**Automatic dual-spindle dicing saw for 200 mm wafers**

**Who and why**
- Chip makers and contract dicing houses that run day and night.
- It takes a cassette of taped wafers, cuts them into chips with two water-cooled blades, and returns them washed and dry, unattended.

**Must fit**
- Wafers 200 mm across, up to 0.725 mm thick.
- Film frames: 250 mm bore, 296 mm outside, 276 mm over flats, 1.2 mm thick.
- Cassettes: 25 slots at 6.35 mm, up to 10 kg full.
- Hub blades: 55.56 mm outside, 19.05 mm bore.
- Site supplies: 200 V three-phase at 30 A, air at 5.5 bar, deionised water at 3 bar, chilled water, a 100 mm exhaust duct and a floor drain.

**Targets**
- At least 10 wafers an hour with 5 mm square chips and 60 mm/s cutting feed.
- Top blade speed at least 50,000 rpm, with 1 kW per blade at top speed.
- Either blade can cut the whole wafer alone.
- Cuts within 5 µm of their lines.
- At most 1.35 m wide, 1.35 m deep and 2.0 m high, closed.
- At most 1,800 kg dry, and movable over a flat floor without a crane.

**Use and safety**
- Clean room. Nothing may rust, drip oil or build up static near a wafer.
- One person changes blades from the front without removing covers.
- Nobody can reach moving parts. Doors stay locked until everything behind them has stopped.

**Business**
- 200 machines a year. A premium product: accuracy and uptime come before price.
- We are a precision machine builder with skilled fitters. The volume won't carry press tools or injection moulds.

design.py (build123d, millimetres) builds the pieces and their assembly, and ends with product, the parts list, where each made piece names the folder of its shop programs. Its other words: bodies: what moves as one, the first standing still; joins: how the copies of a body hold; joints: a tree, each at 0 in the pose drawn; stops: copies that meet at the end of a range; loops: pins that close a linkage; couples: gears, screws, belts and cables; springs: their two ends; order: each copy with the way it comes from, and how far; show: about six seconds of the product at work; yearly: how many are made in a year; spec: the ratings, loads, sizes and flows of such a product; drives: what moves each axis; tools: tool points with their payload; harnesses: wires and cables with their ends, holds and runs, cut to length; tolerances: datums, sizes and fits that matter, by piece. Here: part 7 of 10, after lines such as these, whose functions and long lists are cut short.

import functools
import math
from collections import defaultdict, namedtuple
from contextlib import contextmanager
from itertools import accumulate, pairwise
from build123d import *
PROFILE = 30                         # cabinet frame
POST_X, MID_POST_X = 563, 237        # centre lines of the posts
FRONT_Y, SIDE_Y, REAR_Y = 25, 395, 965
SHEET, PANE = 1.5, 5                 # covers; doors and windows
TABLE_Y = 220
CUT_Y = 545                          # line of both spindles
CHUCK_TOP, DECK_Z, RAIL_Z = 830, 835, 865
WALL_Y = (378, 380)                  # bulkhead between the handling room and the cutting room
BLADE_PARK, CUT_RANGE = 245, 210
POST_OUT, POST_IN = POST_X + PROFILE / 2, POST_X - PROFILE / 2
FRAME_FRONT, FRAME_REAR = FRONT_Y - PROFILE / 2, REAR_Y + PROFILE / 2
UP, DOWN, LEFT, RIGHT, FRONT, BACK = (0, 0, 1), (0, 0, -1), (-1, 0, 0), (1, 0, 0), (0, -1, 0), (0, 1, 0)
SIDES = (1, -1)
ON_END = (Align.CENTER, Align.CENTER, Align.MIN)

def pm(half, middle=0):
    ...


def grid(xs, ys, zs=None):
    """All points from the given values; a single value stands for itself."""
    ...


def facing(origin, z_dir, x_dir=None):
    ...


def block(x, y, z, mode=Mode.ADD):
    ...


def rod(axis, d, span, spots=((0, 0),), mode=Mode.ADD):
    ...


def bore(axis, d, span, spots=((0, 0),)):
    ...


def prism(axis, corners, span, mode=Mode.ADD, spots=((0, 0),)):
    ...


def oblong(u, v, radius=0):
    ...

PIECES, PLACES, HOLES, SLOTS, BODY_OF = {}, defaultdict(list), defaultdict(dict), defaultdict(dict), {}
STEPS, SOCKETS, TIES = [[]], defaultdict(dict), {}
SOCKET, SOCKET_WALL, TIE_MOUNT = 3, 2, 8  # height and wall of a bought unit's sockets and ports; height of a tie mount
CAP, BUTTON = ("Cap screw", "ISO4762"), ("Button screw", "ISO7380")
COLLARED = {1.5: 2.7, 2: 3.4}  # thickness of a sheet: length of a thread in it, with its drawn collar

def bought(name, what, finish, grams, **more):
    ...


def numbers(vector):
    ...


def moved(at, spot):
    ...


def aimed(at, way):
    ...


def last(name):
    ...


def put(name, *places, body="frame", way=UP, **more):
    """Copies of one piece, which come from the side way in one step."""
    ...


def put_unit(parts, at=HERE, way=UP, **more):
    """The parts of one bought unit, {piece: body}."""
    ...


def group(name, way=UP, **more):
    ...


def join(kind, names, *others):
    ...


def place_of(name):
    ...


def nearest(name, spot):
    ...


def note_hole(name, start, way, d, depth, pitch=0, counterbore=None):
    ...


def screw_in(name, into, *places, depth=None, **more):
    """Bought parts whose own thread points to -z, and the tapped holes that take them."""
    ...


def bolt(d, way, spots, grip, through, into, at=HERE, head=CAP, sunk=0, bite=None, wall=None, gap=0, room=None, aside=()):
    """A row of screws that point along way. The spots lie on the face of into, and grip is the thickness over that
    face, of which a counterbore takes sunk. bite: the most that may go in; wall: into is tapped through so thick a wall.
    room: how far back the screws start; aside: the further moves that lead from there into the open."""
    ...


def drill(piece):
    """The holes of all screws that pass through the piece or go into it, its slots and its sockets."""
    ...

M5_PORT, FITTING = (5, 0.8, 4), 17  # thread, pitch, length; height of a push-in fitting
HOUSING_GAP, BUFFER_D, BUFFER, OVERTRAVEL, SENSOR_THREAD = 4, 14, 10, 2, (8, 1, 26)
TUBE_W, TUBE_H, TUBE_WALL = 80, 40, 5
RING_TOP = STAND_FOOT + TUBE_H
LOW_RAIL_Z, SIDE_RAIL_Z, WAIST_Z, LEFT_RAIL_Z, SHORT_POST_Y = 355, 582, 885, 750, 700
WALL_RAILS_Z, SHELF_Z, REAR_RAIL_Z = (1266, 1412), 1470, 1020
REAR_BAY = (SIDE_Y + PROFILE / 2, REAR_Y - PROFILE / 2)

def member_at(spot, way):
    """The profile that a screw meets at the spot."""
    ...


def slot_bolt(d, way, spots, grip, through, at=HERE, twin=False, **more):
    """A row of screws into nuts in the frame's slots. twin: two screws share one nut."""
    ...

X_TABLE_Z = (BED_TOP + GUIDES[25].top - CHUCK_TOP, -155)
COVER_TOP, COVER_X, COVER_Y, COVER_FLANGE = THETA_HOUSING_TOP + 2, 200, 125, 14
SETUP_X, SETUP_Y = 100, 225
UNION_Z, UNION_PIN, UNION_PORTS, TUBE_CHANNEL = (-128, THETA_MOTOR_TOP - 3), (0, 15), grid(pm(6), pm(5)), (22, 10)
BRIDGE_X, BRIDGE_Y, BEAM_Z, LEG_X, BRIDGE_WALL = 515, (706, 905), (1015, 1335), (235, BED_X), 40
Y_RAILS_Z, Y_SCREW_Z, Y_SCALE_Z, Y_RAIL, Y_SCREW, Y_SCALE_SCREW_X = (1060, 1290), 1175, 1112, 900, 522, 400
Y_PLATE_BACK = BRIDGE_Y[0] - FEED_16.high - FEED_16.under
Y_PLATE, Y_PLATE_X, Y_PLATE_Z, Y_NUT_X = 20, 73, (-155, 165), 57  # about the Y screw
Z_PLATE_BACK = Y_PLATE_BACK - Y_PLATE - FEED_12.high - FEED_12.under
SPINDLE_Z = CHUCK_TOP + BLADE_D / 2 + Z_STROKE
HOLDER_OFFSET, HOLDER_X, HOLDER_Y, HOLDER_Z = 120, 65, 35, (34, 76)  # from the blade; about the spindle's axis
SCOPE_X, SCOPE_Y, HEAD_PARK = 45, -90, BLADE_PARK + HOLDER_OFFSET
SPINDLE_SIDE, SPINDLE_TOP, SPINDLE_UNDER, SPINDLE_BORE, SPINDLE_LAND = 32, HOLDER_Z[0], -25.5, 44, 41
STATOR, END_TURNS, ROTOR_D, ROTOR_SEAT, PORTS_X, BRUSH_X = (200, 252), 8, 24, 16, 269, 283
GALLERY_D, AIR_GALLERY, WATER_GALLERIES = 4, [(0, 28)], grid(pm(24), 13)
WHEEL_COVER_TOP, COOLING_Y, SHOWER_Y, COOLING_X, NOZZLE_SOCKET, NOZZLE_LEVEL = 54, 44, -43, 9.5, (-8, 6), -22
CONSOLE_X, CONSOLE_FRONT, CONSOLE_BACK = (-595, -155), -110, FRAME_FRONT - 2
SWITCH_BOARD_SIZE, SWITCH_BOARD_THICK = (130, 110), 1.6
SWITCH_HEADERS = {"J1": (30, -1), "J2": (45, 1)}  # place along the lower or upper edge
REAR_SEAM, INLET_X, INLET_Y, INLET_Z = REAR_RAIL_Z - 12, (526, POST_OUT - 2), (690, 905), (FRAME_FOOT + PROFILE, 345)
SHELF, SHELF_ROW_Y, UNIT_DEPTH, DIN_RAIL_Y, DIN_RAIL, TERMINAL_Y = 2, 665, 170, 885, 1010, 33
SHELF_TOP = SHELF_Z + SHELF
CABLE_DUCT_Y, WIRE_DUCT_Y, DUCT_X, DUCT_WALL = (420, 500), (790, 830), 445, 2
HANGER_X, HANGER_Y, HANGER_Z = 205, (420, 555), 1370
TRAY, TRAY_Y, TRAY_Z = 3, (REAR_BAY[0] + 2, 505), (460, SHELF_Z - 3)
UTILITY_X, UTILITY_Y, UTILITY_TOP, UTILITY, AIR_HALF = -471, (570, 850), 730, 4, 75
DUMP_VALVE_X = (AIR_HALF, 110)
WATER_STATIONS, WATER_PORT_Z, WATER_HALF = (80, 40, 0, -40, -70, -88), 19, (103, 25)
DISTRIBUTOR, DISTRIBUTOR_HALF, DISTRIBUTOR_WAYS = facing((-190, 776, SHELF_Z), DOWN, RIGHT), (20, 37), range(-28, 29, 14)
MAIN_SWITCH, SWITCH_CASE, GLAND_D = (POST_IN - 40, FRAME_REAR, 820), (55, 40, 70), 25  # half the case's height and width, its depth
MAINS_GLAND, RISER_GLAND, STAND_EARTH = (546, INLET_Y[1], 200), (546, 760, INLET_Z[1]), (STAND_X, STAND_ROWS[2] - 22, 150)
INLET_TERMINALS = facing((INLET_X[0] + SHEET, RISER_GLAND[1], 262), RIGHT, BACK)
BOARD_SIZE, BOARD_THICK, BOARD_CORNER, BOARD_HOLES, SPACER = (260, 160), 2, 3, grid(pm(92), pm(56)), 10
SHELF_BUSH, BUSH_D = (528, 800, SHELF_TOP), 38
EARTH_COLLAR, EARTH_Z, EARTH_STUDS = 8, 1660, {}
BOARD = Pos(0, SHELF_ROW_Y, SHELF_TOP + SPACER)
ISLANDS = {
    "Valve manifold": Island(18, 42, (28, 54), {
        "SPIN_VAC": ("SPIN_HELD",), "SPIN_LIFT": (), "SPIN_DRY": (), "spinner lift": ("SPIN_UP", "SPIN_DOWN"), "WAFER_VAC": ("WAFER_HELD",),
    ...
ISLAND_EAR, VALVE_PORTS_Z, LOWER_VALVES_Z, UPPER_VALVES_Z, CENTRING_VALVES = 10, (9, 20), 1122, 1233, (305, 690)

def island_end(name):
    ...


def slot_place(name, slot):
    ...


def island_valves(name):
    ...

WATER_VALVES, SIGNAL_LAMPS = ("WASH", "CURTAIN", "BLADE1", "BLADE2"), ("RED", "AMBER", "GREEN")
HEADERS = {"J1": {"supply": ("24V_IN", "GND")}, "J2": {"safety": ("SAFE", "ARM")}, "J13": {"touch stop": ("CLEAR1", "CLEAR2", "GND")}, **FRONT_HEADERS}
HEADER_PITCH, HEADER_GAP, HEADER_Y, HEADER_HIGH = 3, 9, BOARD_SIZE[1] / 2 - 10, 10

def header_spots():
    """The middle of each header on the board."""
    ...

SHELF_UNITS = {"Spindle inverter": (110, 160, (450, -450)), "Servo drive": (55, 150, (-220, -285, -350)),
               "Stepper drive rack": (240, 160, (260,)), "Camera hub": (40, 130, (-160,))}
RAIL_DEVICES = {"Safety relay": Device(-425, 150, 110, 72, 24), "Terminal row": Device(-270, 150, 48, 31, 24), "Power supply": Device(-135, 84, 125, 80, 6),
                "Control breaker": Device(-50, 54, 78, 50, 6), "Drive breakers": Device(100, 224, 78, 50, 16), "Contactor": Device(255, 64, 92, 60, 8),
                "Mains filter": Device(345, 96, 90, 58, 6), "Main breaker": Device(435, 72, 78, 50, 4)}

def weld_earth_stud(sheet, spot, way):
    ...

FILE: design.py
@bought("Air unit", "air filter 5 um, regulator, charcoal filter, branch block, pressure switch and 3/2 dump valve 24 V 2 W, G1/4, 10 bar", "aluminium", 1400)
def make_air_unit():
    """All cylinders are fed through the dump valve, which vents them when it is off. The spindles' bearing air is taken off before it."""
    with BuildPart() as unit:
        block((-AIR_HALF - 15, DUMP_VALVE_X[1] + 15), pm(15), (0, 3))
        block(pm(AIR_HALF), pm(20), (3, 56))
        rod("y", 40, (-115, -20), grid(pm(50), 30))
        rod("y", 32, (20, 62), [(0, 30)])
        rod("z", 38, (56, 70))
        block(DUMP_VALVE_X, pm(20), (3, 50))
        prism("z", oblong(pm(13, sum(DUMP_VALVE_X) / 2), pm(15), 3), (50, 72))  # solenoid
        rod("y", 16, (-48, -20), [(sum(DUMP_VALVE_X) / 2 - 6, 30)])  # silencer
        bore("x", 6, (-AIR_HALF, DUMP_VALVE_X[1] - 5), [(0, 30)])
        drill("Air unit")
    return unit.part


def valve_island(name):
    (pitch, half, (base, top), _), end = ISLANDS[name], island_end(name)
    with BuildPart() as island:
        block(pm(end + ISLAND_EAR), pm(8), (0, 3))
        block(pm(end), pm(half), (0, base))
        with Locations(*grid([slot_place(name, slot) for slot in island_valves(name)], 0, base)):
            Box(pitch - 1, 2 * half - 6, top - base, align=ON_END)
        for slot in island_valves(name):
            if slot.endswith("HAND"):  # its regulator lowers the hand at 0.5 bar, so that the cups land softly
                rod("z", 8, (top, top + 6), [(slot_place(name, slot), 0)])
        drill(name)
    return island.part


@bought("Valve manifold", "valve island of four solenoid valves with check valves on the blowing outlets, three ejectors, "
        "vacuum switches and four sensor sockets, 24 V 8 W", "#b9bcc0 plastic", 1200)
def make_valve_manifold():
    return valve_island("Valve manifold")


@bought("Lower arm valves", "valve island of three 5/2 solenoid valves, regulator, ejector, vacuum switch and two sensor sockets, 24 V 4 W", "#b9bcc0 plastic", 170)
def make_lower_arm_valves():
    return valve_island("Lower arm valves")


@bought("Upper arm valves", "valve island of a 5/2 solenoid valve, regulator, ejector, vacuum switch and sensor socket, 24 V 2 W", "#b9bcc0 plastic", 90)
def make_upper_arm_valves():
    return valve_island("Upper arm valves")


@bought("Centring valves", "valve island of two 5/2 solenoid valves and two sensor sockets, 24 V 2 W", "#b9bcc0 plastic", 110)
def make_centring_valves():
    return valve_island("Centring valves")


def island_ears(name):
    return grid(pm(island_end(name) + ISLAND_EAR - 3.5), 0, 0)


def fit_island(name, at, base, wall):
    put(name, at, body=BODY_OF[last(base)], way=aimed(at, UP))
    bolt(3, DOWN, island_ears(name), 3, name, base, at, BUTTON, bite=5, wall=wall)


@bought("Hose distributor", "five-way push-in distributor, each tube 8 to two tubes 6, the air to four, 10 bar", "#d8d8d2 plastic", 110)
def make_hose_distributor():
    with BuildPart() as distributor:
        prism("x", oblong(pm(DISTRIBUTOR_HALF[1]), (0, 30), 3), pm(DISTRIBUTOR_HALF[0]))
        prism("x", oblong(pm(8), (0, 54), 3), pm(DISTRIBUTOR_HALF[0]))
        drill("Hose distributor")
    return distributor.part


@bought("Water unit", "four water valves and a coolant block, each with a flow switch, 24 V 12 W, 5 bar", "#4aa3c8 plastic", 1000)
def make_water_unit():
    with BuildPart() as unit:
        block(pm(WATER_HALF[0] + 15), pm(15), (0, 3))
        block(*map(pm, WATER_HALF), (3, 35))
        rod("z", 30, (35, 68), grid(WATER_STATIONS[:len(WATER_VALVES)], 0))
        drill("Water unit")
    return unit.part


def fit_utilities():
    with group("utility panel", LEFT, travel=100):
        put("Utility panel", Pos(UTILITY_X, 0, RING_TOP))
        for name, z, ends in (("Air unit", 300, (-AIR_HALF, DUMP_VALVE_X[1])), ("Water unit", 435, pm(WATER_HALF[0]))):
            at = facing((UTILITY_X, sum(UTILITY_Y) / 2, z), LEFT, FRONT)
            put(name, at, way=LEFT)
            bolt(4, DOWN, grid((ends[0] - 9, ends[1] + 9), 0, 0), 3, name, "Utility panel", at, BUTTON, bite=5, wall=UTILITY)
        fit_island("Valve manifold", facing((UTILITY_X, sum(UTILITY_Y) / 2, 600), LEFT, FRONT), "Utility panel", UTILITY)
    bolt(5, DOWN, grid(UTILITY_X - 28, (UTILITY_Y[0] + 15, UTILITY_Y[1] - 15), RING_TOP), UTILITY, "Utility panel", "Stand side beam-1",
         bite=12, wall=TUBE_WALL)


def fit_inlet():
    screw_in("Earth stud", "Stand post", facing(STAND_EARTH, RIGHT, UP), depth=TUBE_WALL)
    with group("inlet box", RIGHT):
        box, = put("Inlet box")
        note_hole(box, (INLET_X[0], *STAND_EARTH[1:]), RIGHT, 13, SHEET)  # the stand's stud reaches in here
        weld_earth_stud("Inlet box", (INLET_X[0] + SHEET, 715, 160), RIGHT)
        bolt(4, DOWN, grid(pm(39.5), 0, 0), 3, put("Inlet terminals", INLET_TERMINALS, way=RIGHT), box, INLET_TERMINALS, bite=3, wall=COLLARED[SHEET])
        for spot, out, across in ((MAINS_GLAND, BACK, UP), (RISER_GLAND, UP, BACK)):
            note_hole(box, spot, -Vector(out), GLAND_D + 0.3, SHEET)
            put("Mains gland", facing(spot, out, across), way=out)
            put("Gland nut", facing(spot, out, across), path=[shifted((0, 0, 0), out, -15), (70, 0, 0)])
    slot_bolt(4, DOWN, grid(POST_X, pm(20, 780), INLET_Z[0]), SHEET, box, twin=True, aside=[(100, 0, 0)])
    at = facing(MAIN_SWITCH, BACK, UP)
    switch, _ = put_unit({"Main switch": "frame", "Main switch knob": "frame"}, at, BACK, travel=100)
    slot_bolt(4, BACK, grid(pm(20, SWITCH_CASE[0] + 29), SWITCH_CASE[1], -PROFILE / 2), 3, switch, at, twin=True, aside=[(0, 0, 100)])


def shut_inlet():
    lid, = put("Inlet box lid", way=RIGHT)
    for y, way in zip(INLET_Y, (BACK, FRONT)):
        bolt(3, way, [(INLET_X[1] - 9, y, sum(INLET_Z) / 2 + 10)], SHEET, lid, "Inlet box", head=BUTTON, bite=4.5, wall=COLLARED[SHEET], aside=[(60, 0, 0)])

def fit_electrics():
    put("Riser tray", Pos(-POST_IN, 0, 0), travel=1300)
    slot_bolt(4, LEFT, grid(-POST_IN, TRAY_Y[1] - 8, (LEFT_RAIL_Z, SHELF_Z - PROFILE / 2)), TRAY, "Riser tray")
    screw_in("Earth stud", "Bridge", facing((BRIDGE_X, SHELF_BUSH[1] + 8, 1300), RIGHT, UP))
    with group("drive shelf", travel=400):
        put("Drive shelf", Pos(0, 0, SHELF_Z))
        join("weld", put("Loop hanger", way=DOWN), "Drive shelf")  # spot welded
        put("Hose distributor", DISTRIBUTOR, way=DOWN)
        bolt(4, UP, grid(pm(DISTRIBUTOR_HALF[0] - 7), 0, 0), SHELF, "Drive shelf", "Hose distributor", DISTRIBUTOR, BUTTON)
        opening("Drive shelf", SHELF_BUSH, DOWN, BUSH_D, SHELF)
        put("Open grommet", Pos(*SHELF_BUSH))
        for duct in ("Cable duct", "Wire duct"):
            join("glue", put(duct, Pos(0, 0, SHELF_TOP)), "Drive shelf")
        for name, (_, _, xs) in SHELF_UNITS.items():
            put(name, *[Pos(x, SHELF_ROW_Y, SHELF_TOP) for x in xs])
            bolt(4, DOWN, grid(xs, pm(UNIT_DEPTH / 2 + 8, SHELF_ROW_Y), SHELF_TOP), 3, name, "Drive shelf", head=BUTTON, bite=5, wall=COLLARED[SHELF])
        screw_in("Board spacer", "Drive shelf", *[BOARD * Pos(*spot, -SPACER) for spot in BOARD_HOLES], depth=COLLARED[SHELF])
        put("Interface board", BOARD)
        bolt(3, DOWN, [(*spot, 0) for spot in BOARD_HOLES], BOARD_THICK, (), "Board spacer", BOARD, BUTTON)
        at = Pos(POST_IN - 15, 545, SHELF_TOP)
        bolt(4, DOWN, grid(-12, pm(40), 0), 3, put("Fan", at), "Drive shelf", at, BUTTON, bite=5, wall=COLLARED[SHELF])
        put("DIN rail", Pos(0, DIN_RAIL_Y, SHELF_TOP))
        bolt(4, DOWN, grid(pm(DIN_RAIL / 2 - 180), DIN_RAIL_Y, SHELF_TOP), 1, "DIN rail", "Drive shelf", bite=5, wall=COLLARED[SHELF])
        for name, device in RAIL_DEVICES.items():
            join("clamp", put(name, Pos(device.x, DIN_RAIL_Y, SHELF_TOP), way=RIGHT, travel=DIN_RAIL), "DIN rail")
        screw_in("Earth stud", "Drive shelf", Pos(525, DIN_RAIL_Y + TERMINAL_Y, SHELF_TOP), depth=COLLARED[SHELF])
    slot_bolt(6, DOWN, grid(pm(POST_X), sum(REAR_BAY) / 2, SHELF_Z), SHELF, "Drive shelf")


# ---------------------------------------------------------------- harnesses: lines, ends and holds
# A line is stated once, from end to end, with the holds and spots that it passes. harness() bundles the lines that share holds.
Kind = namedtuple("Kind", "name d amps", defaults=(0,))
End = namedtuple("End", "name on by at out row pitch after drawn mates body", defaults=(None, 0, None, None, None, None))
Hold = namedtuple("Hold", "how on at along off", defaults=((0, 0, 0),))  # off: the bundle lies on the face at "at" that looks this way
Loop = namedtuple("Loop", "length cover", defaults=(None,))              # a free length that an axis or hinge moves
Lane = namedtuple("Lane", "y z goal short", defaults=(0,))               # in the cable duct, toward x = goal; it ends so much short of it

MAINS_CABLE, COMPUTER_CORD = Kind("4x6 cable", 13.4, 15), Kind("3x0.75 cable", 6, 1.5)
SPINDLE_CABLE = Kind("screened robot cable 4x1.5 for a spindle", 8.5, 6)
SERVO_CABLE = Kind("screened robot cable for a servo motor and its encoder", 7, 4)
STEPPER_CABLE = Kind("screened robot cable for a stepper motor, encoder and brake", 6, 1.5)
SCALE_CABLE, NETWORK_CABLE, USB_CABLE = Kind("screened robot cable for an encoder", 4.5, 0.2), Kind("Cat6 robot cable", 6, 0.3), Kind("USB cable", 4, 0.5)
SENSOR_CABLE, REED_CABLE = Kind("3x0.14 grey robot cable", 3.5, 0.1), Kind("2x0.14 grey robot cable", 3.2, 0.1)
HEIGHT_CABLE, HEIGHT_NETS = Kind("4x0.14 grey robot cable", 3.5, 0.1), ("+24V", "HEIGHT", "LID", "GND")
LAMP_CABLE, SWITCH_CABLE, LINK_CABLE = Kind("3x0.25 cable", 4, 0.5), Kind("4x0.25 cable", 4.2, 0.4), Kind("3x0.25 screened twisted cable", 4.8, 0.1)
TRUNK_CABLE, WATER_CABLE, BRUSH_WIRE = Kind("18x0.25 cable", 8, 0.4), Kind("12x0.25 cable", 7, 0.2), Kind("AWG24 white flex", 1.5, 0.1)
ISLAND_CABLE, LOCK_CABLE, VALVE_CABLE = Kind("10x0.14 grey robot cable", 5.5, 0.2), Kind("5x0.25 cable", 4.6, 0.2), Kind("2x0.25 cable", 3.8, 0.1)
TUBE_4, CLEAR_TUBE_4, HOSE_6, HOSE_8 = Kind("PU hose 4x2.5", 4), Kind("clear PU hose 4x2.5", 4), Kind("PU hose 6x4", 6), Kind("PU hose 8x6", 8)
DRAIN_HOSE = Kind("grey PVC drain hose 38x32", 38)
# plug: width and height of its socket (no height: round), and how far the plug stands out of it
PLUGS = {"D-sub 9": (31, 13, 34), "D-sub 15": (39, 13, 34), "D-sub 25": (53, 13, 34), "RJ45": (16, 14, 22), "USB-A": (16, 8, 24), "USB-B": (13, 12, 24),
         "C13": (30, 22, 44), "M12 8": (12, 0, 40), "M12 power 4": (12, 0, 46), "M17 8": (17, 0, 52), "JST XH 3": (12, 8, 3), "M8 4": (8, 0, 30),
         "JST XH 4": (15, 8, 3), "JST SM 4": (0, 0, 12), "Micro-Fit 2x5": (19, 10, 8), "Micro-Fit 2x6": (22, 10, 8),
         "pluggable 5.08 2": (12, 9, 10), "pluggable 5.08 4": (22, 9, 10), "pluggable 3.81 2": (9, 8, 10), "header": (0, 0, 8), "ferrule": (0, 0, 5),
         "ring M5": (0, 0, 11)}
COLOURS = {"L1": "brown", "L2": "black", "L3": "grey", "PE": "green-yellow", "+24V": "red", "24V_IN": "red", "GND": "blue"}
SIGNAL_COLOURS = ("white", "yellow", "green", "violet", "orange", "pink", "grey", "brown", "black")
TIE_HOLE, TIE_PITCH, DUCT_STEP, DUCT_LEAD = 4.5, 12, 80, 95
LINES, HARNESSES = [], []


def shifted(spot, way, length):
    return numbers(Vector(spot) + Vector(way) * length)


def end_on(copy, name, by, spot, out, row=None, pitch=0):
    """An end, given in the coordinates of its piece."""
    at = place_of(copy)
    return End(f"{copy} {name}".strip(), copy, by, moved(at, spot), aimed(at, out), row and aimed(at, row), pitch)


def socket(copy, name, by, spot, out, row=None, size=None):
    """An end in a socket, which the piece gets on its face at the spot."""
    SOCKETS[copy.rpartition("-")[0]][spot] = (facing(spot, out, row), *(size or PLUGS[by][:2]))
    return end_on(copy, name, by, shifted(spot, out, SOCKET), out, row)


def lead(copy, kind, spot, out):
    return socket(copy, "lead", "lead", spot, out, size=(kind.d + 2 * SOCKET_WALL, 0))


def port(copy, name, kind, spot, out):
    return socket(copy, name, "fitting", spot, out, size=(kind.d + 2 * SOCKET_WALL, 0))


def fitting(piece, near):
    return end_on(nearest(piece, near), "", "fitting", (0, 0, FITTING), UP)


def outside(name, x, z):
    return End(name, None, "open", (x, FRAME_REAR + 10, z), FRONT)


def tie(piece, spot, along, off, wall=0):
    """A cable tie round a bar, or through two holes in a wall so thick."""
    copy = nearest(piece, spot)
    for side in SIDES if wall else ():
        note_hole(copy, shifted(spot, Vector(along).cross(Vector(off)), side * TIE_PITCH / 2), -Vector(off), TIE_HOLE, wall)
    return Hold("tie", copy, spot, along, off)


def edge_tie(piece, spot, along, off, wall):
    """A cable tie round the edge of a plate so thick, through one hole."""
    across = Vector(along).cross(Vector(off))
    note_hole(nearest(piece, spot), shifted(shifted(spot, off, -TIE_PITCH / 2), across, -wall / 2), across, TIE_HOLE, wall)
    return tie(piece, spot, along, off)


def frame_tie(spot, along, off):
    return tie(member_at(spot, -Vector(off)), spot, along, off)


def mounted_tie(piece, spot, along, off):
    mount, = screw_in("Tie mount", piece, facing(spot, off, along), travel=10)
    return tie(mount, shifted(spot, off, TIE_MOUNT), along, off)


def stuck(piece, spot, along, off):
    """A self-adhesive pad."""
    return Hold("glue", nearest(piece, spot), spot, along, off)


def breakout(spot, along):
    return Hold("breakout", None, spot, along)


def opening(piece, spot, way, d, wall):
    """A hole for lines to pass. Gives its middle."""
    note_hole(nearest(piece, spot), spot, way, d, wall)
    return shifted(spot, way, wall / 2)


def in_duct(lane, x):
    """The places along a lane, for a line that comes into the cable duct near x."""
    way = 1 if lane.goal > x else -1
    places = range(lane.goal - way * lane.short, round(x + way * DUCT_LEAD), -way * DUCT_STEP)
    return [Hold("duct", "Cable duct-1", (place, lane.y, SHELF_TOP + lane.z), RIGHT) for place in reversed(places)]


def line(kind, *path, nets=(), pin=1):
    """nets: of its cores, which begin at this pin of the first end."""
    LINES.append((kind, [p for item in path for p in (in_duct(item, path[0].at[0]) if isinstance(item, Lane) else [item])], nets, pin))


def header(ref):
    return End(ref, "Interface board-1", "header", moved(BOARD, (*header_spots()[ref], BOARD_THICK + HEADER_HIGH)), UP)


def switch_header(ref):
    x, side = SWITCH_HEADERS[ref]
    return end_on("Switch board-1", ref, "header", (x, side * SWITCH_BOARD_SIZE[1] / 2, SWITCH_BOARD_THICK + 4), (0, side, 0))._replace(name=ref)


def signal(name, kind, *path):
    """The cable of this name from the interface board."""
    ref = next(ref for ref in HEADERS if name in HEADERS[ref])
    pins = dict(zip(HEADERS[ref], accumulate(map(len, HEADERS[ref].values()), initial=1)))
    line(kind, header(ref), shifted(header(ref).at, (0, -1, 1.2), 50), *path, nets=HEADERS[ref][name], pin=pins[name])


def bundle(sizes):
    return max(sum(sorted(sizes)[-2:]), 1.2 * math.hypot(*sizes) * (len(sizes) > 2))


def easy_curves(spots, first, second):
    """Curves through the spots, which leave the first and the last one as their end or hold does."""
    def leaving(node, here, there):
        return Vector(node.out) if isinstance(node, End) else Vector(node.along) * math.copysign(1, Vector(node.along).dot(there - here))

    spots, curves = [Vector(spot) for spot in spots], []
    chords = [(b - a).normalized() for a, b in pairwise(spots)]
    ways = [leaving(first, *spots[:2]), *((a + b).normalized() for a, b in pairwise(chords)), -leaving(second, *spots[:-3:-1])]
    for (a, b), (u, v), chord in zip(pairwise(spots), pairwise(ways), chords):
        reach = (b - a).length / 3 / math.cos(math.radians(u.get_angle(chord) + v.get_angle(chord)) / 4) ** 2
        curves.append(Edge.make_bezier(a, a + u * reach, b - v * reach, b))
    return curves


def ducted(node):
    return isinstance(node, Hold) and node.how == "duct"


def run_of(first, between, second, count, names, middles):
    spots, loop = [list(p) for p in between if not isinstance(p, Loop)], next((p for p in between if isinstance(p, Loop)), None)
    if ducted(first) and ducted(second):
        return {"via": [names[first], 0, names[second]], "in": first.on}
    length = loop.length if loop else math.ceil(sum(c.length for c in easy_curves([middles[first], *spots, middles[second]], first, second)) - 0.05)
    cover = loop.cover if loop else "ties" * (count > 1)
    return {"via": [names[first], length, *spots, names[second]], **({"cover": cover} if cover else {})}


def end_facts(end, threaded=False):
    """threaded: a unit's own lead is drawn through bare, and gets its plug once it is laid."""
    if end.by == "header":
        return {"board": end.on, "ref": end.name, "fitted_in_place": True, "keyed": "labels"}
    facts = {**end._asdict(), "fitted_in_place": threaded, "keyed": {"JST": "labels", "pluggable": "coding pins"}.get(end.by.split()[0])}
    return {key: value for key, value in facts.items() if value and key != "name"}


def hold_facts(hold, middle):
    how = {"tie": {"tie": hold.on}, "glue": {"by": "glue", "on": hold.on}, "gland": {"by": hold.on}}.get(hold.how, {})
    return {**how, "at": middle, "along": hold.along}


def colour(net, core):
    return COLOURS.get(net, SIGNAL_COLOURS[core % len(SIGNAL_COLOURS)])


def spans(path):
    nodes = [k for k, item in enumerate(path) if isinstance(item, (End, Hold))]
    return [(path[a], path[a + 1:b], path[b]) for a, b in pairwise(nodes)]


def idle_places():
    """The places in ducts where no bundle branches, comes in or leaves."""
    neighbours = defaultdict(list)
    for first, _, second in (span for _, path, *_ in LINES for span in spans(path)):
        neighbours[first].append(second)
        neighbours[second].append(first)
    return [node for node, near in neighbours.items() if ducted(node) and len(set(near)) == 2 and (len(near) == 2 or all(map(ducted, near)))]


@contextmanager
def harness(name, after="@drive shelf"):
    LINES.clear()
    yield
    sizes, counts, runs, cables, wires, idle = defaultdict(list), defaultdict(int), {}, [], [], idle_places()
    threaded = [path[0] for kind, path, *_ in LINES if path[-1].by == "lead" and kind != USB_CABLE]
    for kind, path, nets, pin in LINES:
        sizes[path[0]].append(kind.d)
        for span in spans([item.at if item in idle else item for item in path]):
            sizes[span[2]].append(kind.d)
            counts[frozenset(span[::2])] += 1
            runs.setdefault(frozenset(span[::2]), span)
        first, second = path[0].name, path[-1].name
        cores = [[net, str(pin + k), str(k + 1), colour(net, k), kind.amps * (net != "PE")] for k, net in enumerate(nets)]
        if len(cores) == 1:
            wires.append([nets[0], f"{first}.{pin}", f"{second}.1", kind.name, kind.amps])
        else:
            cables.append({"kind": kind.name, "d": kind.d, "from": first, "to": second, **({"cores": cores} if cores else {"amps": kind.amps})})
    ends, holds = ([node for node in sizes if isinstance(node, sort)] for sort in (End, Hold))
    names = {end: end.name for end in ends} | {hold: f"{hold.how} {k}" for k, hold in enumerate(holds, 1)}
    middles = {end: shifted(end.at, end.out, PLUGS.get(end.by, (0,))[-1]) for end in ends}
    middles |= {hold: shifted(hold.at, hold.off, round(bundle(sizes[hold]) / 2 + 0.3, 1)) for hold in holds}
    HARNESSES.append({"name": name, "after": after, "ends": {end.name: end_facts(end, end in threaded) for end in ends},
                      "holds": {names[hold]: hold_facts(hold, middles[hold]) for hold in holds},
                      "runs": [run_of(*run, counts[key], names, middles) for key, run in runs.items()], "cables": cables, "wires": wires})


def single(name, kind, *path, after="@drive shelf", **more):
    with harness(name, after):
        line(kind, *path, **more)


# ---------------------------------------------------------------- harnesses: the drive shelf
THREE_PHASE, MAINS, ONE_PHASE, DC = ("L1", "L2", "L3"), ("L1", "L2", "L3", "PE"), ("L1", "L2", "PE"), ("+24V", "GND")
TWO_CHANNELS, HOME_NETS, LOCK_NETS = ("S11", "S12", "S21", "S22"), ("+24V", "HOME", "GND"), ("+24V", "LOCKED1", "LOCKED2", "UNLOCK", "GND")
TORQUE_OFF, SAFE_STOP = ("STO1", "STO2"), ("STOP1", "STOP2", "STILL1", "STILL2")
STEPPER_CHANNELS = ("nozzle", "y2", "y1", "elevator", "z1", "z2", "lower arm", "upper arm")
CONTROL_CABLES = {(2, 0.25): 3.8, (2, 0.5): 4.8, (2, 0.75): 5.4, (2, 2.5): 7.5, (3, 0.25): 4, (3, 1.5): 6.7, (4, 0.5): 5.7, (4, 1.5): 7.2}  # cores and mm2: across
AISLE_Y = 600  # beside the left inverter, from the riser to the rail


def front_socket(copy, name, by, x, z):
    return socket(copy, name, by, (x, -UNIT_DEPTH / 2, z), FRONT, UP)


def rear_socket(copy, name, by, x=0, z=105):
    return socket(copy, name, by, (x, UNIT_DEPTH / 2, z), BACK, RIGHT)


def stepper_socket(axis, what):
    by, z = {"motor": ("D-sub 15", 135), "scale": ("D-sub 9", 96), "home": ("JST XH 3", 68), "cassette": ("JST XH 3", 86), "protrusion": ("JST XH 3", 104),
             "height": ("JST XH 4", 96)}[what]
    return front_socket("Stepper drive rack-1", f"{axis} {what}", by, 28 * (STEPPER_CHANNELS.index(axis) - 3.5), z)


def terminals(name, side, first, count):
    """Neighbouring terminals of a device on the rail, counted from the left on its front or rear shoulder."""
    _, wide, _, shoulder, poles = RAIL_DEVICES[name]
    spot = (wide * ((first - 1 + count / 2) / poles - 0.5), side[1] * TERMINAL_Y, shoulder)
    return end_on(last(name), f"{'front' if side == FRONT else 'rear'} {first}", "ferrule", spot, UP, RIGHT, wide / poles)


def earth_lug(copy, out, way=1):
    at = place_of(copy)
    return End(copy, copy, "ring M5", moved(at, (0, 0, way * EARTH_COLLAR)), out, aimed(at, (0, 0, way)))


def shelf_tie(x, y, along, side=UP):
    return tie("Drive shelf", (x, y, SHELF_TOP if side == UP else SHELF_Z), along, side, SHELF)


def aisle(lane):
    return [shelf_tie(-514 - 12 * lane, AISLE_Y + 15 * lane + y, BACK) for y in (0, 120)]


def panel_run(name, first, second, spots, after, how, **lines):
    HARNESSES.append({"name": name, "after": after, "ends": {end.name: end_facts(end) for end in (first, second)},
                      "runs": [{"via": [first.name, 0, *map(list, spots), second.name], **how}], **lines})


def panel_wires(name, first, second, nets, mm2, amps, spots, after="@drive shelf", coat="600 V", **how):
    wires = [[net, f"{first.name}.{k}", f"{second.name}.{k}", f"{mm2} mm2 {colour(net, k)} {coat}", amps * (net != "PE")] for k, net in enumerate(nets, 1)]
    panel_run(name, first, second, spots, after, how or {"dressed": True, "cover": "ties"}, wires=wires)


def panel_cable(name, first, second, nets, mm2, amps, spots, **how):
    """Mains and 24 V circuits share the duct, so each has a sheath of its own."""
    cores = [[net, str(k), str(k), colour(net, k), amps * (net != "PE")] for k, net in enumerate(nets, 1)]
    cable = {"kind": f"{len(nets)}x{mm2} grey cable", "d": CONTROL_CABLES[len(nets), mm2], "from": first.name, "to": second.name, "cores": cores}
    panel_run(name, first, second, spots, "@drive shelf", how or {"dressed": True}, cables=[cable])


def wire_shelf():
    four, two, small = "pluggable 5.08 4", "pluggable 5.08 2", "pluggable 3.81 2"
    bridges = [("Filter feed", terminals("Main breaker", FRONT, 1, 4), terminals("Mains filter", FRONT, 2, 4), MAINS, 6, 15, 70),
               ("Contactor feed", terminals("Mains filter", BACK, 1, 3), terminals("Contactor", BACK, 1, 3), THREE_PHASE, 6, 12, 60),
               ("Control feed", terminals("Mains filter", BACK, 4, 2), terminals("Control breaker", BACK, 3, 2), THREE_PHASE[:2], 6, 4, 85),
               ("Drive feed", terminals("Contactor", FRONT, 1, 3), terminals("Drive breakers", FRONT, 13, 3), THREE_PHASE, 6, 12, 60),
               ("24 V feed", terminals("Power supply", BACK, 1, 2), terminals("Terminal row", BACK, 19, 2), DC, 4, 16, 45)]
    bridges += [(f"Servo feed {n + 1}", rear_socket(f"Servo drive-{n}", "onward", four, -13), rear_socket(f"Servo drive-{n + 1}", "supply", four, 13),
                 MAINS, 1.5, 3, 32) for n in (1, 2)]
    bridges += [(f"Servo enable {n}", rear_socket(f"Servo drive-{n + 1}", "enable onward", small, 13, 135), rear_socket(f"Servo drive-{n}", "enable", small, -13, 135),
                 TORQUE_OFF, 0.5, 0.1, 28) for n in (1, 2)]
    for name, first, second, *wires, high in bridges:
        corner = shifted(first.at, first.out, high)
        panel_wires(name, first, second, *wires, [corner, shifted(second.at, second.out, (Vector(corner) - Vector(second.at)).dot(Vector(second.out)))])
    feeds = [("Inverter feed 1", terminals("Drive breakers", FRONT, 9, 4), rear_socket("Spindle inverter-1", "supply", four, -20), MAINS, 1.5, 5),
             ("Board feed", terminals("Terminal row", FRONT, 5, 2), header("J1"), HEADERS["J1"]["supply"], 0.75, 2.5),
             ("Fan feed", terminals("Terminal row", FRONT, 10, 2), end_on("Fan-1", "", "lead", (10, 60, 85), BACK, RIGHT, 2), DC, 0.25, 0.3),
             ("Inverter feed 2", terminals("Drive breakers", FRONT, 5, 4), rear_socket("Spindle inverter-2", "supply", four, -20), MAINS, 1.5, 5),
             ("Relay feed", terminals("Terminal row", FRONT, 16, 2), terminals("Safety relay", FRONT, 11, 2), DC, 0.5, 1.2),
             ("Hub feed", terminals("Terminal row", FRONT, 1, 2), rear_socket("Camera hub-1", "supply", small), DC, 0.5, 0.7),
             ("Servo feed 1", terminals("Drive breakers", FRONT, 1, 4), rear_socket("Servo drive-1", "supply", four, 13), MAINS, 1.5, 5),
             ("Contactor coil", terminals("Safety relay", FRONT, 21, 4), terminals("Contactor", FRONT, 5, 4), ("A1", "A2", "Y1", "Y2"), 0.5, 0.2),
             ("Supply feed", terminals("Control breaker", FRONT, 1, 3), terminals("Power supply", FRONT, 2, 3), ONE_PHASE, 1.5, 2.5),
             ("Stepper feed", terminals("Terminal row", FRONT, 21, 2), rear_socket("Stepper drive rack-1", "supply", two, -60), DC, 2.5, 10),
             ("Stepper enable", terminals("Safety relay", FRONT, 15, 2), rear_socket("Stepper drive rack-1", "enable", small, 60), TORQUE_OFF, 0.5, 0.1),
             ("Relay report", terminals("Safety relay", FRONT, 13, 2), header("J2"), HEADERS["J2"]["safety"], 0.5, 0.1),
             ("Servo enable 3", terminals("Safety relay", FRONT, 9, 2), rear_socket("Servo drive-3", "enable", small, -13, 135), TORQUE_OFF, 0.5, 0.1),
             ("Spindle stop 1", terminals("Safety relay", FRONT, 17, 4), rear_socket("Spindle inverter-1", "stop", four, -42, 135), SAFE_STOP, 0.5, 0.1),
             ("Spindle stop 2", terminals("Safety relay", FRONT, 4, 4), rear_socket("Spindle inverter-2", "stop", four, 30, 135), SAFE_STOP, 0.5, 0.1),
             ("Touch stop", header("J13"), rear_socket("Stepper drive rack-1", "z stops", "JST XH 3", -100), HEADERS["J13"]["touch stop"], 0.25, 0.1)]
    for k, (name, first, second, *wires) in enumerate(feeds):
        y, z, sides = WIRE_DUCT_Y[0] + 9 + 11 * (k % 3), SHELF_TOP + 8 + 9 * (k // 3), []
        for end in (first, second):
            x, near, high = end.at
            high = max(high + 35, SHELF_TOP + 75) if end.out == UP else high
            sides.append([(x, near, high)] * (end.out == UP) + [(x, y, high), (x, y, z)])
        far = abs(first.at[0] - second.at[0]) > 2 * DUCT_LEAD
        lay = panel_wires if "L1" in wires[0] and not far else panel_cable
        lay(name, first, second, *wires, sides[0] + sides[1][::-1], **({"in": "Wire duct-1"} if far else {}))
    earth, lug = terminals("Mains filter", BACK, 6, 1), earth_lug("Earth stud-3", LEFT)
    x, y, z = shifted(earth.at, UP, 30)
    panel_wires("Shelf earth", earth, lug, ["PE"], 6, 0, [(x, y, z), (x + 30, y + 20, z), (481, y + 20, z), (481, y, lug.at[2])])

    bus = ["Spindle inverter-2", "Servo drive-3", "Servo drive-2", "Servo drive-1", "Stepper drive rack-1", "Spindle inverter-1"]
    for k, units in enumerate(pairwise(bus), 1):
        ends = [socket(unit, name, "RJ45", (0, y, SHELF_UNITS[unit.rpartition("-")[0]][1]), UP, RIGHT) for unit, name, y in zip(units, ("out", "in"), pm(55))]
        single(f"Drive bus {k}", NETWORK_CABLE, ends[0], shifted((Vector(ends[0].at) + Vector(ends[1].at)) / 2, UP, 80), ends[1])


def wire_mains(on_bridge):
    def inlet(name, x, side, *row):
        return end_on("Inlet terminals-1", name, "ferrule", (x, side * 15, 18), (0, side, 0), *row)

    def switch(name, side):
        return socket("Main switch-1", name, "lead", (side * SWITCH_CASE[0], -10, 22 - SWITCH_CASE[2]), (side, 0, 0), size=(GLAND_D, 0))

    glands = [Hold("gland", f"Mains gland-{n}", shifted(spot, out, 8), out) for n, (spot, out) in enumerate(((MAINS_GLAND, BACK), (RISER_GLAND, UP)), 1)]
    single("Mains cord", MAINS_CABLE, outside("mains", 530, MAINS_GLAND[2]), glands[0], (546, 815, 192), inlet("in", 10, -1, RIGHT, 10), nets=MAINS)
    single("Switch feed", MAINS_CABLE, inlet("out", 10, 1, RIGHT, 10), glands[1], stuck("Right rear post", (POST_IN, REAR_Y - 9, 500), UP, LEFT),
           (522, 938, 640), switch("in", -1), nets=MAINS)
    single("Mains riser", MAINS_CABLE, switch("out", 1), (530, 890, 985), (532, 800, 1065), *on_bridge, shifted(SHELF_BUSH, FRONT, 4), (527, 798, 1575),
           (480, 860, 1640), terminals("Main breaker", BACK, 1, 4), nets=MAINS)
    for name, x, copy, out in (("Frame earth", -15, "Earth stud-1", FRONT), ("Inlet box earth", -25, EARTH_STUDS["Inlet box"], UP)):
        earth, lug = inlet(name.lower(), x, -1), earth_lug(copy, out)
        corners = [shifted(earth.at, DOWN, 30), shifted(lug.at, UP, 35)] if out == UP else [(*earth.at[:2], lug.at[2]), shifted(lug.at, FRONT, 45)]
        panel_wires(name, earth, lug, ["PE"], 6, 0, corners)
    earth, lug = terminals("Drive breakers", BACK, 16, 1), earth_lug("Earth stud-2", UP)
    (x, y, _), level = lug.at, SHELF_TOP + 50
    spots = [(*earth.at[:2], 1580), (earth.at[0], y + 10, 1580), (earth.at[0], y + 10, level), (DUCT_X, y + 10, level), (x, y, level)]
    panel_wires("Bridge earth", earth, lug, ["PE"], 6, 0, spots)


def earth_covers():
    """The cabinet's frame and each cover round the drive shelf have a wire of their own."""
    earth, lug = terminals("Terminal row", BACK, 5, 1), earth_lug("Slot earth clamp-1", DOWN, -1)
    panel_wires("Cabinet earth", earth, lug, ["PE"], 6, 0, [shifted(earth.at, UP, 110), shifted(lug.at, DOWN, 70)], "@right cover")
    level = EARTH_Z + 45
    for cover, device, side, pole, out in (("Right cover", "Mains filter", FRONT, 6, UP), ("Left cover", "Terminal row", BACK, 2, UP),
                                           ("Roof", "Terminal row", BACK, 8, LEFT), ("Upper rear cover", "Terminal row", BACK, 11, LEFT)):
        earth, lug = terminals(device, side, pole, 1), earth_lug(EARTH_STUDS[cover], out)
        (x, y, _), (u, v, w) = earth.at, lug.at
        spots = [(x, y, level), (u, v, level)] if out == UP else [(x, y, w - 50), (x, v, w)]
        panel_wires(f"{cover} earth", earth, lug, ["PE"], 6, 0, spots, f"@{cover.lower()}")


# ---------------------------------------------------------------- harnesses: the machine
TRAY_FACE, BASE_LANE, COMPUTER_LANE, TUBE_LANE = TRAY - POST_IN, 432, 461, 481
TRAY_LEVELS, LEFT_END, RIGHT_END = range(1400, 750, -150), 15 - DUCT_X, DUCT_X - 15


def tray_ties(lane, *levels):
    return [tie("Riser tray", (TRAY_FACE, lane, z), UP, RIGHT, TRAY) for z in levels]


def wall_tie(x, z, along, side):
    return tie("Bulkhead", (x, WALL_Y[side == BACK], z), along, side, WALL_Y[1] - WALL_Y[0])


def wall_opening(x, z, d):
    return opening("Bulkhead", (x, WALL_Y[0], z), BACK, d, WALL_Y[1] - WALL_Y[0])


def console_ties(x, *levels):
    return [tie("Console back", (x, CONSOLE_BACK, z), UP, FRONT, FRAME_FRONT - CONSOLE_BACK) for z in levels]


def console_opening(x, z):
    return opening("Console back", (x, CONSOLE_BACK, z), BACK, 36, FRAME_FRONT - CONSOLE_BACK)


def island_slot(slot, outlet=None):
    """The island that has this slot, and the slot's place on its side."""
    name = next(name for name in ISLANDS if slot in ISLANDS[name].slots)
    return last(name), (slot_place(name, slot), ISLANDS[name].half, sum(VALVE_PORTS_Z) / 2 if outlet is None else VALVE_PORTS_Z[outlet])


def valve(slot, outlet=0, kind=TUBE_4):
    copy, spot = island_slot(slot, outlet)
    return port(copy, f"{slot} {'AB'[outlet]}", kind, spot, BACK)


def sensor_line(slot, kind, *path):
    """A sensor's own lead, plugged into the valve island near it."""
    copy, spot = island_slot(slot)
    inputs = ISLANDS[copy.rpartition("-")[0]].slots[slot]
    supply = ("+24V",) * (kind == SENSOR_CABLE and len(inputs) == 1)
    line(kind, socket(copy, slot, "JST XH 3", spot, BACK, UP), *path, nets=(*supply, *inputs, "GND"))


def island_air(name, kind=HOSE_6, y=-13):
    return port(last(name), "air", kind, (island_end(name), y, sum(VALVE_PORTS_Z) / 2), RIGHT)


def island_cable(name, *path, end=1, after=None):
    kind, plug = (TRUNK_CABLE, "D-sub 25") if name == "Valve manifold" else (ISLAND_CABLE, "Micro-Fit 2x5")
    spot = (end * island_end(name), 11, sum(VALVE_PORTS_Z) / 2)
    signal(name, kind, *path, socket(last(name), "", plug, spot, (end, 0, 0), BACK)._replace(after=after))


def water(station, kind=HOSE_6):
    return port("Water unit-1", str(station + 1), kind, (WATER_STATIONS[station], WATER_HALF[1], WATER_PORT_Z), BACK)


def distributor(way, outlet=None):
    """The inlet of one way, or one of its outlets."""
    x, y = DISTRIBUTOR_HALF[0], DISTRIBUTOR_WAYS[way]
    if outlet is None:
        return port("Hose distributor-1", f"{way + 1} in", HOSE_8, (-x, y, 16), LEFT)
    return port("Hose distributor-1", f"{way + 1} {'ABCD'[outlet]}", HOSE_6, (x, y, 10 + 12 * outlet), RIGHT)


def home_lead(near):
    return end_on(nearest("Home sensor", near), "", "lead", (0, 0, -SENSOR_THREAD[2]), DOWN)


def cylinder_ends(copy, c, stroke, side):
    """On a narrow side of a twin-rod cylinder: the port that drives it out, the one that draws it in, and its switches' lead."""
    x, gland, cap = side[0] * c.wide / 2, c.plate + 0.45 * c.dead, c.plate + 0.7 * c.dead + stroke
    return port(copy, "out", TUBE_4, (x, 0, cap), side), port(copy, "in", TUBE_4, (x, 0, gland), side), lead(copy, SENSOR_CABLE, (x, 0, cap + 12), side)


def wire_head(n, side):
    """All that rides on one carriage comes down from the hanger in one rolling loop. Spots are given for the right head"""
    def at(x, y, z):
        return (side * x, y, z)

    park, inward, lane = HEAD_PARK, (-side, 0, 0), Lane(481, 21 + 9 * side, side * 40, 95)
    upper, lower = (tie("Z slide", at(park + 12, CUT_Y + HOLDER_Y, z), RIGHT, FRONT, Z_PLATE_BACK - CUT_Y - HOLDER_Y) for z in (1175, 1015))
    loop = [tie("Loop hanger", at(HANGER_X - 10, 535, HANGER_Z), RIGHT, UP, SHELF), Loop(590, "braid"),
            at(410, 545, 1380), at(515, 555, 1280), at(420, 568, 1178), upper]
    drop = [lane, breakout(at(40, lane.y, SHELF_Z - 32), UP), *loop]
    rear = [at(park - 42, 566, 1130), at(park - 42, 566, 1060), lower]
    nose = [at(park - 40, 551, 1140), at(park - 47, 551, 1100), at(park - 49, 557, 1060),
            tie("Z slide", at(park - 52, CUT_Y + HOLDER_Y, 1015), UP, FRONT, Z_PLATE_BACK - CUT_Y - HOLDER_Y)]
    line(SPINDLE_CABLE, front_socket(f"Spindle inverter-{n}", "motor", "pluggable 5.08 4", 0, 110), *drop, *rear, Loop(180),
         end_on(f"Spindle socket-{n}", "", "M12 power 4", (0, 0, 15), UP))
    line(STEPPER_CABLE, stepper_socket(f"z{n}", "motor"), *drop, Loop(400), at(285, 570, 1200), at(262, 598, 1265), at(265, 612, 1340),
         lead(f"Z motor-{n}", STEPPER_CABLE, (-58, -21, 0), FRONT))
    sensor = home_lead(at(park, 640, 1240))
    home, scale = (tie("Y carriage", at(park - 62, Y_PLATE_BACK, z), RIGHT, BACK, Y_PLATE) for z in (1262, Y_SCALE_Z))
    line(SENSOR_CABLE, stepper_socket(f"z{n}", "home"), *drop, Loop(255), at(275, 580, 1215), at(255, 630, 1255), home, at(330, 684, 1252),
         shifted(sensor.at, (-side, 1, 0), 16), sensor, nets=HOME_NETS)
    line(SCALE_CABLE, stepper_socket(f"y{n}", "scale"), *drop, Loop(255), at(280, 575, 1155), at(250, 625, 1126), scale,
         end_on(f"Y scale head-{n}", "", "lead", (-side * 20, -40, 0), inward))
    line(NETWORK_CABLE, front_socket("Camera hub-1", f"camera {n}", "RJ45", 0, 65 + 22 * n), *drop, at(315, 530, 1190), at(318, 470, 1170),
         socket(f"Microscope-{n}", "", "M12 8", (0, 0, 102), UP))
    signal(f"breakage {n}", SENSOR_CABLE, *drop, *nose, Loop(135), end_on(f"Breakage sensor-{n}", "", "lead", (-4, 0, WHEEL_COVER_TOP + 8), UP))
    tail = BLADE_PARK + BRUSH_X
    for which, hand in (("front", -1), ("rear", 1)):
        spot = at(tail, CUT_Y + hand * (SPINDLE_SIDE + 3), SPINDLE_Z + 6)
        signal(f"{which} brush {n}", BRUSH_WIRE, *drop, *rear, End(f"{which} brush {n}", nearest("Shaft brush", spot), "lead", spot, UP))
    hoses = [shelf_tie(-60, 776, RIGHT, DOWN)] * (side > 0) + [*[shelf_tie(side * 60, y, BACK, DOWN) for y in (680, 580)], at(95, 530, 1425), *loop]
    for way, y in enumerate((WATER_GALLERIES[0][0], 0, WATER_GALLERIES[1][0]), 1):
        line(HOSE_6, distributor(way, n - 1), *hoses, *rear, fitting("Fitting M5 6", at(BLADE_PARK + PORTS_X, CUT_Y + y, SPINDLE_Z)))
    for outlet, (y, length) in enumerate(((CUT_Y + COOLING_Y, 140), (CUT_Y + SHOWER_Y, 170))):
        line(HOSE_6, distributor(2 - 2 * side, outlet), *hoses, *nose, Loop(length), fitting("Fitting M5 6", at(BLADE_PARK, y, SPINDLE_Z)))
    line(HOSE_6, distributor(2, n + 1), *hoses, *nose, at(park - 25, 515, 1000), at(park + 28, 470, 935),
         fitting("Fitting M5 6", at(park, CUT_Y + SCOPE_Y, SPINDLE_Z)))


def feed_heads():
    """Cutting water for each head, and coolant, air and coolant return for both"""
    riser = [*[tie("Utility panel", (UTILITY_X, UTILITY_Y[1] - 11, z), UP, LEFT, UTILITY) for z in (570, 715)], (-520, 820, 920), *TIES["hoses"], (-515, 785, 1385),
             *[shelf_tie(x, 776, RIGHT, DOWN) for x in (-410, -310)]]
    air = [port("Air unit-1", "spindles", HOSE_8, (-62, 20, 28), BACK), (-515, 830, 420)]
    for way, feed in enumerate(([water(2, HOSE_8)], [water(4, HOSE_8)], air, [water(5, HOSE_8)], [water(3, HOSE_8)])):
        line(HOSE_8, *feed, *riser, distributor(way))


def wire_spindle(n):
    """The stator's leads run over the shaft's tail and up to the socket"""
    winding = end_on(f"Spindle stator-{n}", "", "lead", (STATOR[1], 0, 13), RIGHT, BACK, 1.6)
    plug = end_on(f"Spindle socket-{n}", "inside", "solder", (0, 0, -8), DOWN, BACK, 1.6)
    panel_wires(f"Spindle leads {n}", winding, plug, "UVW", 0.75, 6, [(*plug.at[:2], winding.at[2])], plug.on, "PTFE")


def wire_y_axis(n, side):
    """The home sensor's lead comes out through the bridge's core window"""
    def at(x, y, z):
        return (side * x, y, z)

    def under(x, y, level):
        return [Lane(472, level, side * RIGHT_END), at(x - 25, 478, 1455), at(x, 550, 1435), shelf_tie(side * x, y, BACK, DOWN)]

    single(f"Y motor {n}", STEPPER_CABLE, stepper_socket(f"y{n}", "motor"), *under(525, 680, 30), at(555, 770, 1390), at(565, 770, 1230),
           lead(f"Y motor-{n}", STEPPER_CABLE, (-38, 0, -30), DOWN))
    home = home_lead(at(412, BRIDGE_Y[0], Y_SCREW_Z))
    single(f"Y home {n}", SENSOR_CABLE, stepper_socket(f"y{n}", "home"), *under(514, 700, 22), shelf_tie(side * 490, 830, BACK, DOWN), at(430, 915, 1390),
           stuck("Bridge", at(412, BRIDGE_Y[1], 1280), UP, BACK), at(412, 912, 1215), *[(home.at[0], y, home.at[2]) for y in (860, 760)], home, nets=HOME_NETS)


HEIGHT_PLUGS = (((23, 332, 703), RIGHT, BACK), ((-110, 290, 703), BACK, RIGHT))


def height_plug(n, side, other):
    """Half of the inline pair under the table's cover; side 1 is the sensor's."""
    spot, along, row = HEIGHT_PLUGS[n - 1]
    return End(f"height {n}", None, "JST SM 4", spot, numbers(Vector(along) * side), row, mates=f"{other}.height {n}", body="x table")


def wire_height_sensor(n, side):
    x, y, z = moved(place_of(f"Grommet-{n}"), (0, 0, 0))
    sensor = nearest("Blade height sensor", (x, y, z))
    single(f"Height sensor {n}", HEIGHT_CABLE, height_plug(n, 1, "Base"), (x - 2, y + 6, z - 35), Hold("gland", f"Grommet-{n}", (x, y, z - 1), UP),
           edge_tie("Sensor arm", (side * (SETUP_X - 24), TABLE_Y + 185, CHUCK_TOP + COVER_TOP + 16.5), BACK, (-side, 0, 0), 17),
           (x, TABLE_Y + SETUP_Y - 4, z + 10), end_on(sensor, "", "lead", (-side * 32, 12, 0), DOWN), after="@theta hub", nets=HEIGHT_NETS)

def wire_table(riser, on_bed, on_table):
    """One rolling loop beside the left X rail, under the pan"""
    loop = [*on_bed, Loop(480, "braid"), (-215, 655, 600), (-170, 685, 632), (-128, 600, 660), on_table]
    line(SERVO_CABLE, front_socket("Servo drive-2", "motor", "M17 8", 0, 125), *riser, *loop, (-132, 262, 690), (-88, TABLE_Y, 705),
         socket("Theta motor-1", "", "Micro-Fit 2x6", (-65, 0, X_TABLE_Z[1] + 30), LEFT, BACK))
    floor = CHUCK_TOP + X_TABLE_Z[1] - TUBE_CHANNEL[1] + 3
    from_valves = [tie("Utility panel", (UTILITY_X, UTILITY_Y[0] + 25, 700), BACK, LEFT, UTILITY), (-478, 530, 665)]
    for feed, (x, y) in zip((valve("WAFER_VAC"), valve("SEAT_VAC"), valve("CLAMPS"), valve("CLAMPS", 1)), UNION_PORTS):
        across = TABLE_Y + y * (1 + x / 12)
        line(TUBE_4, feed, *from_valves, *loop, (-135 + (across - TABLE_Y) / 2, 262, 664),
             *[(along, across, floor) for along in (-105, -80, x - 36, x - 20)],
             end_on("Union body-1", feed.name.rpartition("-1 ")[2], "fitting", (x, y, UNION_Z[0]), DOWN)._replace(after="Union body-1"))
    under = ([(-122, 280, 678), (-85, 302, 690), (-55, 322, 696)], [(-126, 270, 664), (-119, 252, 686)])
    for n, (corners, net) in enumerate(zip(under, ("EARTHED", "GND")), 1):
        line(HEIGHT_CABLE, stepper_socket(f"z{n}", "height"), *riser, *loop, *corners, height_plug(n, -1, f"Height sensor {n}"), nets=HEIGHT_NETS)
        copy, spot = island_slot(f"chuck brush {n}")
        line(BRUSH_WIRE, socket(copy, f"chuck brush {n}", "JST XH 3", spot, BACK, UP), *from_valves, *loop, (-128, 275, 700),
             end_on(f"Chuck brush-{n}", "", "lead", (6, 0, 3), RIGHT), nets=(net,))
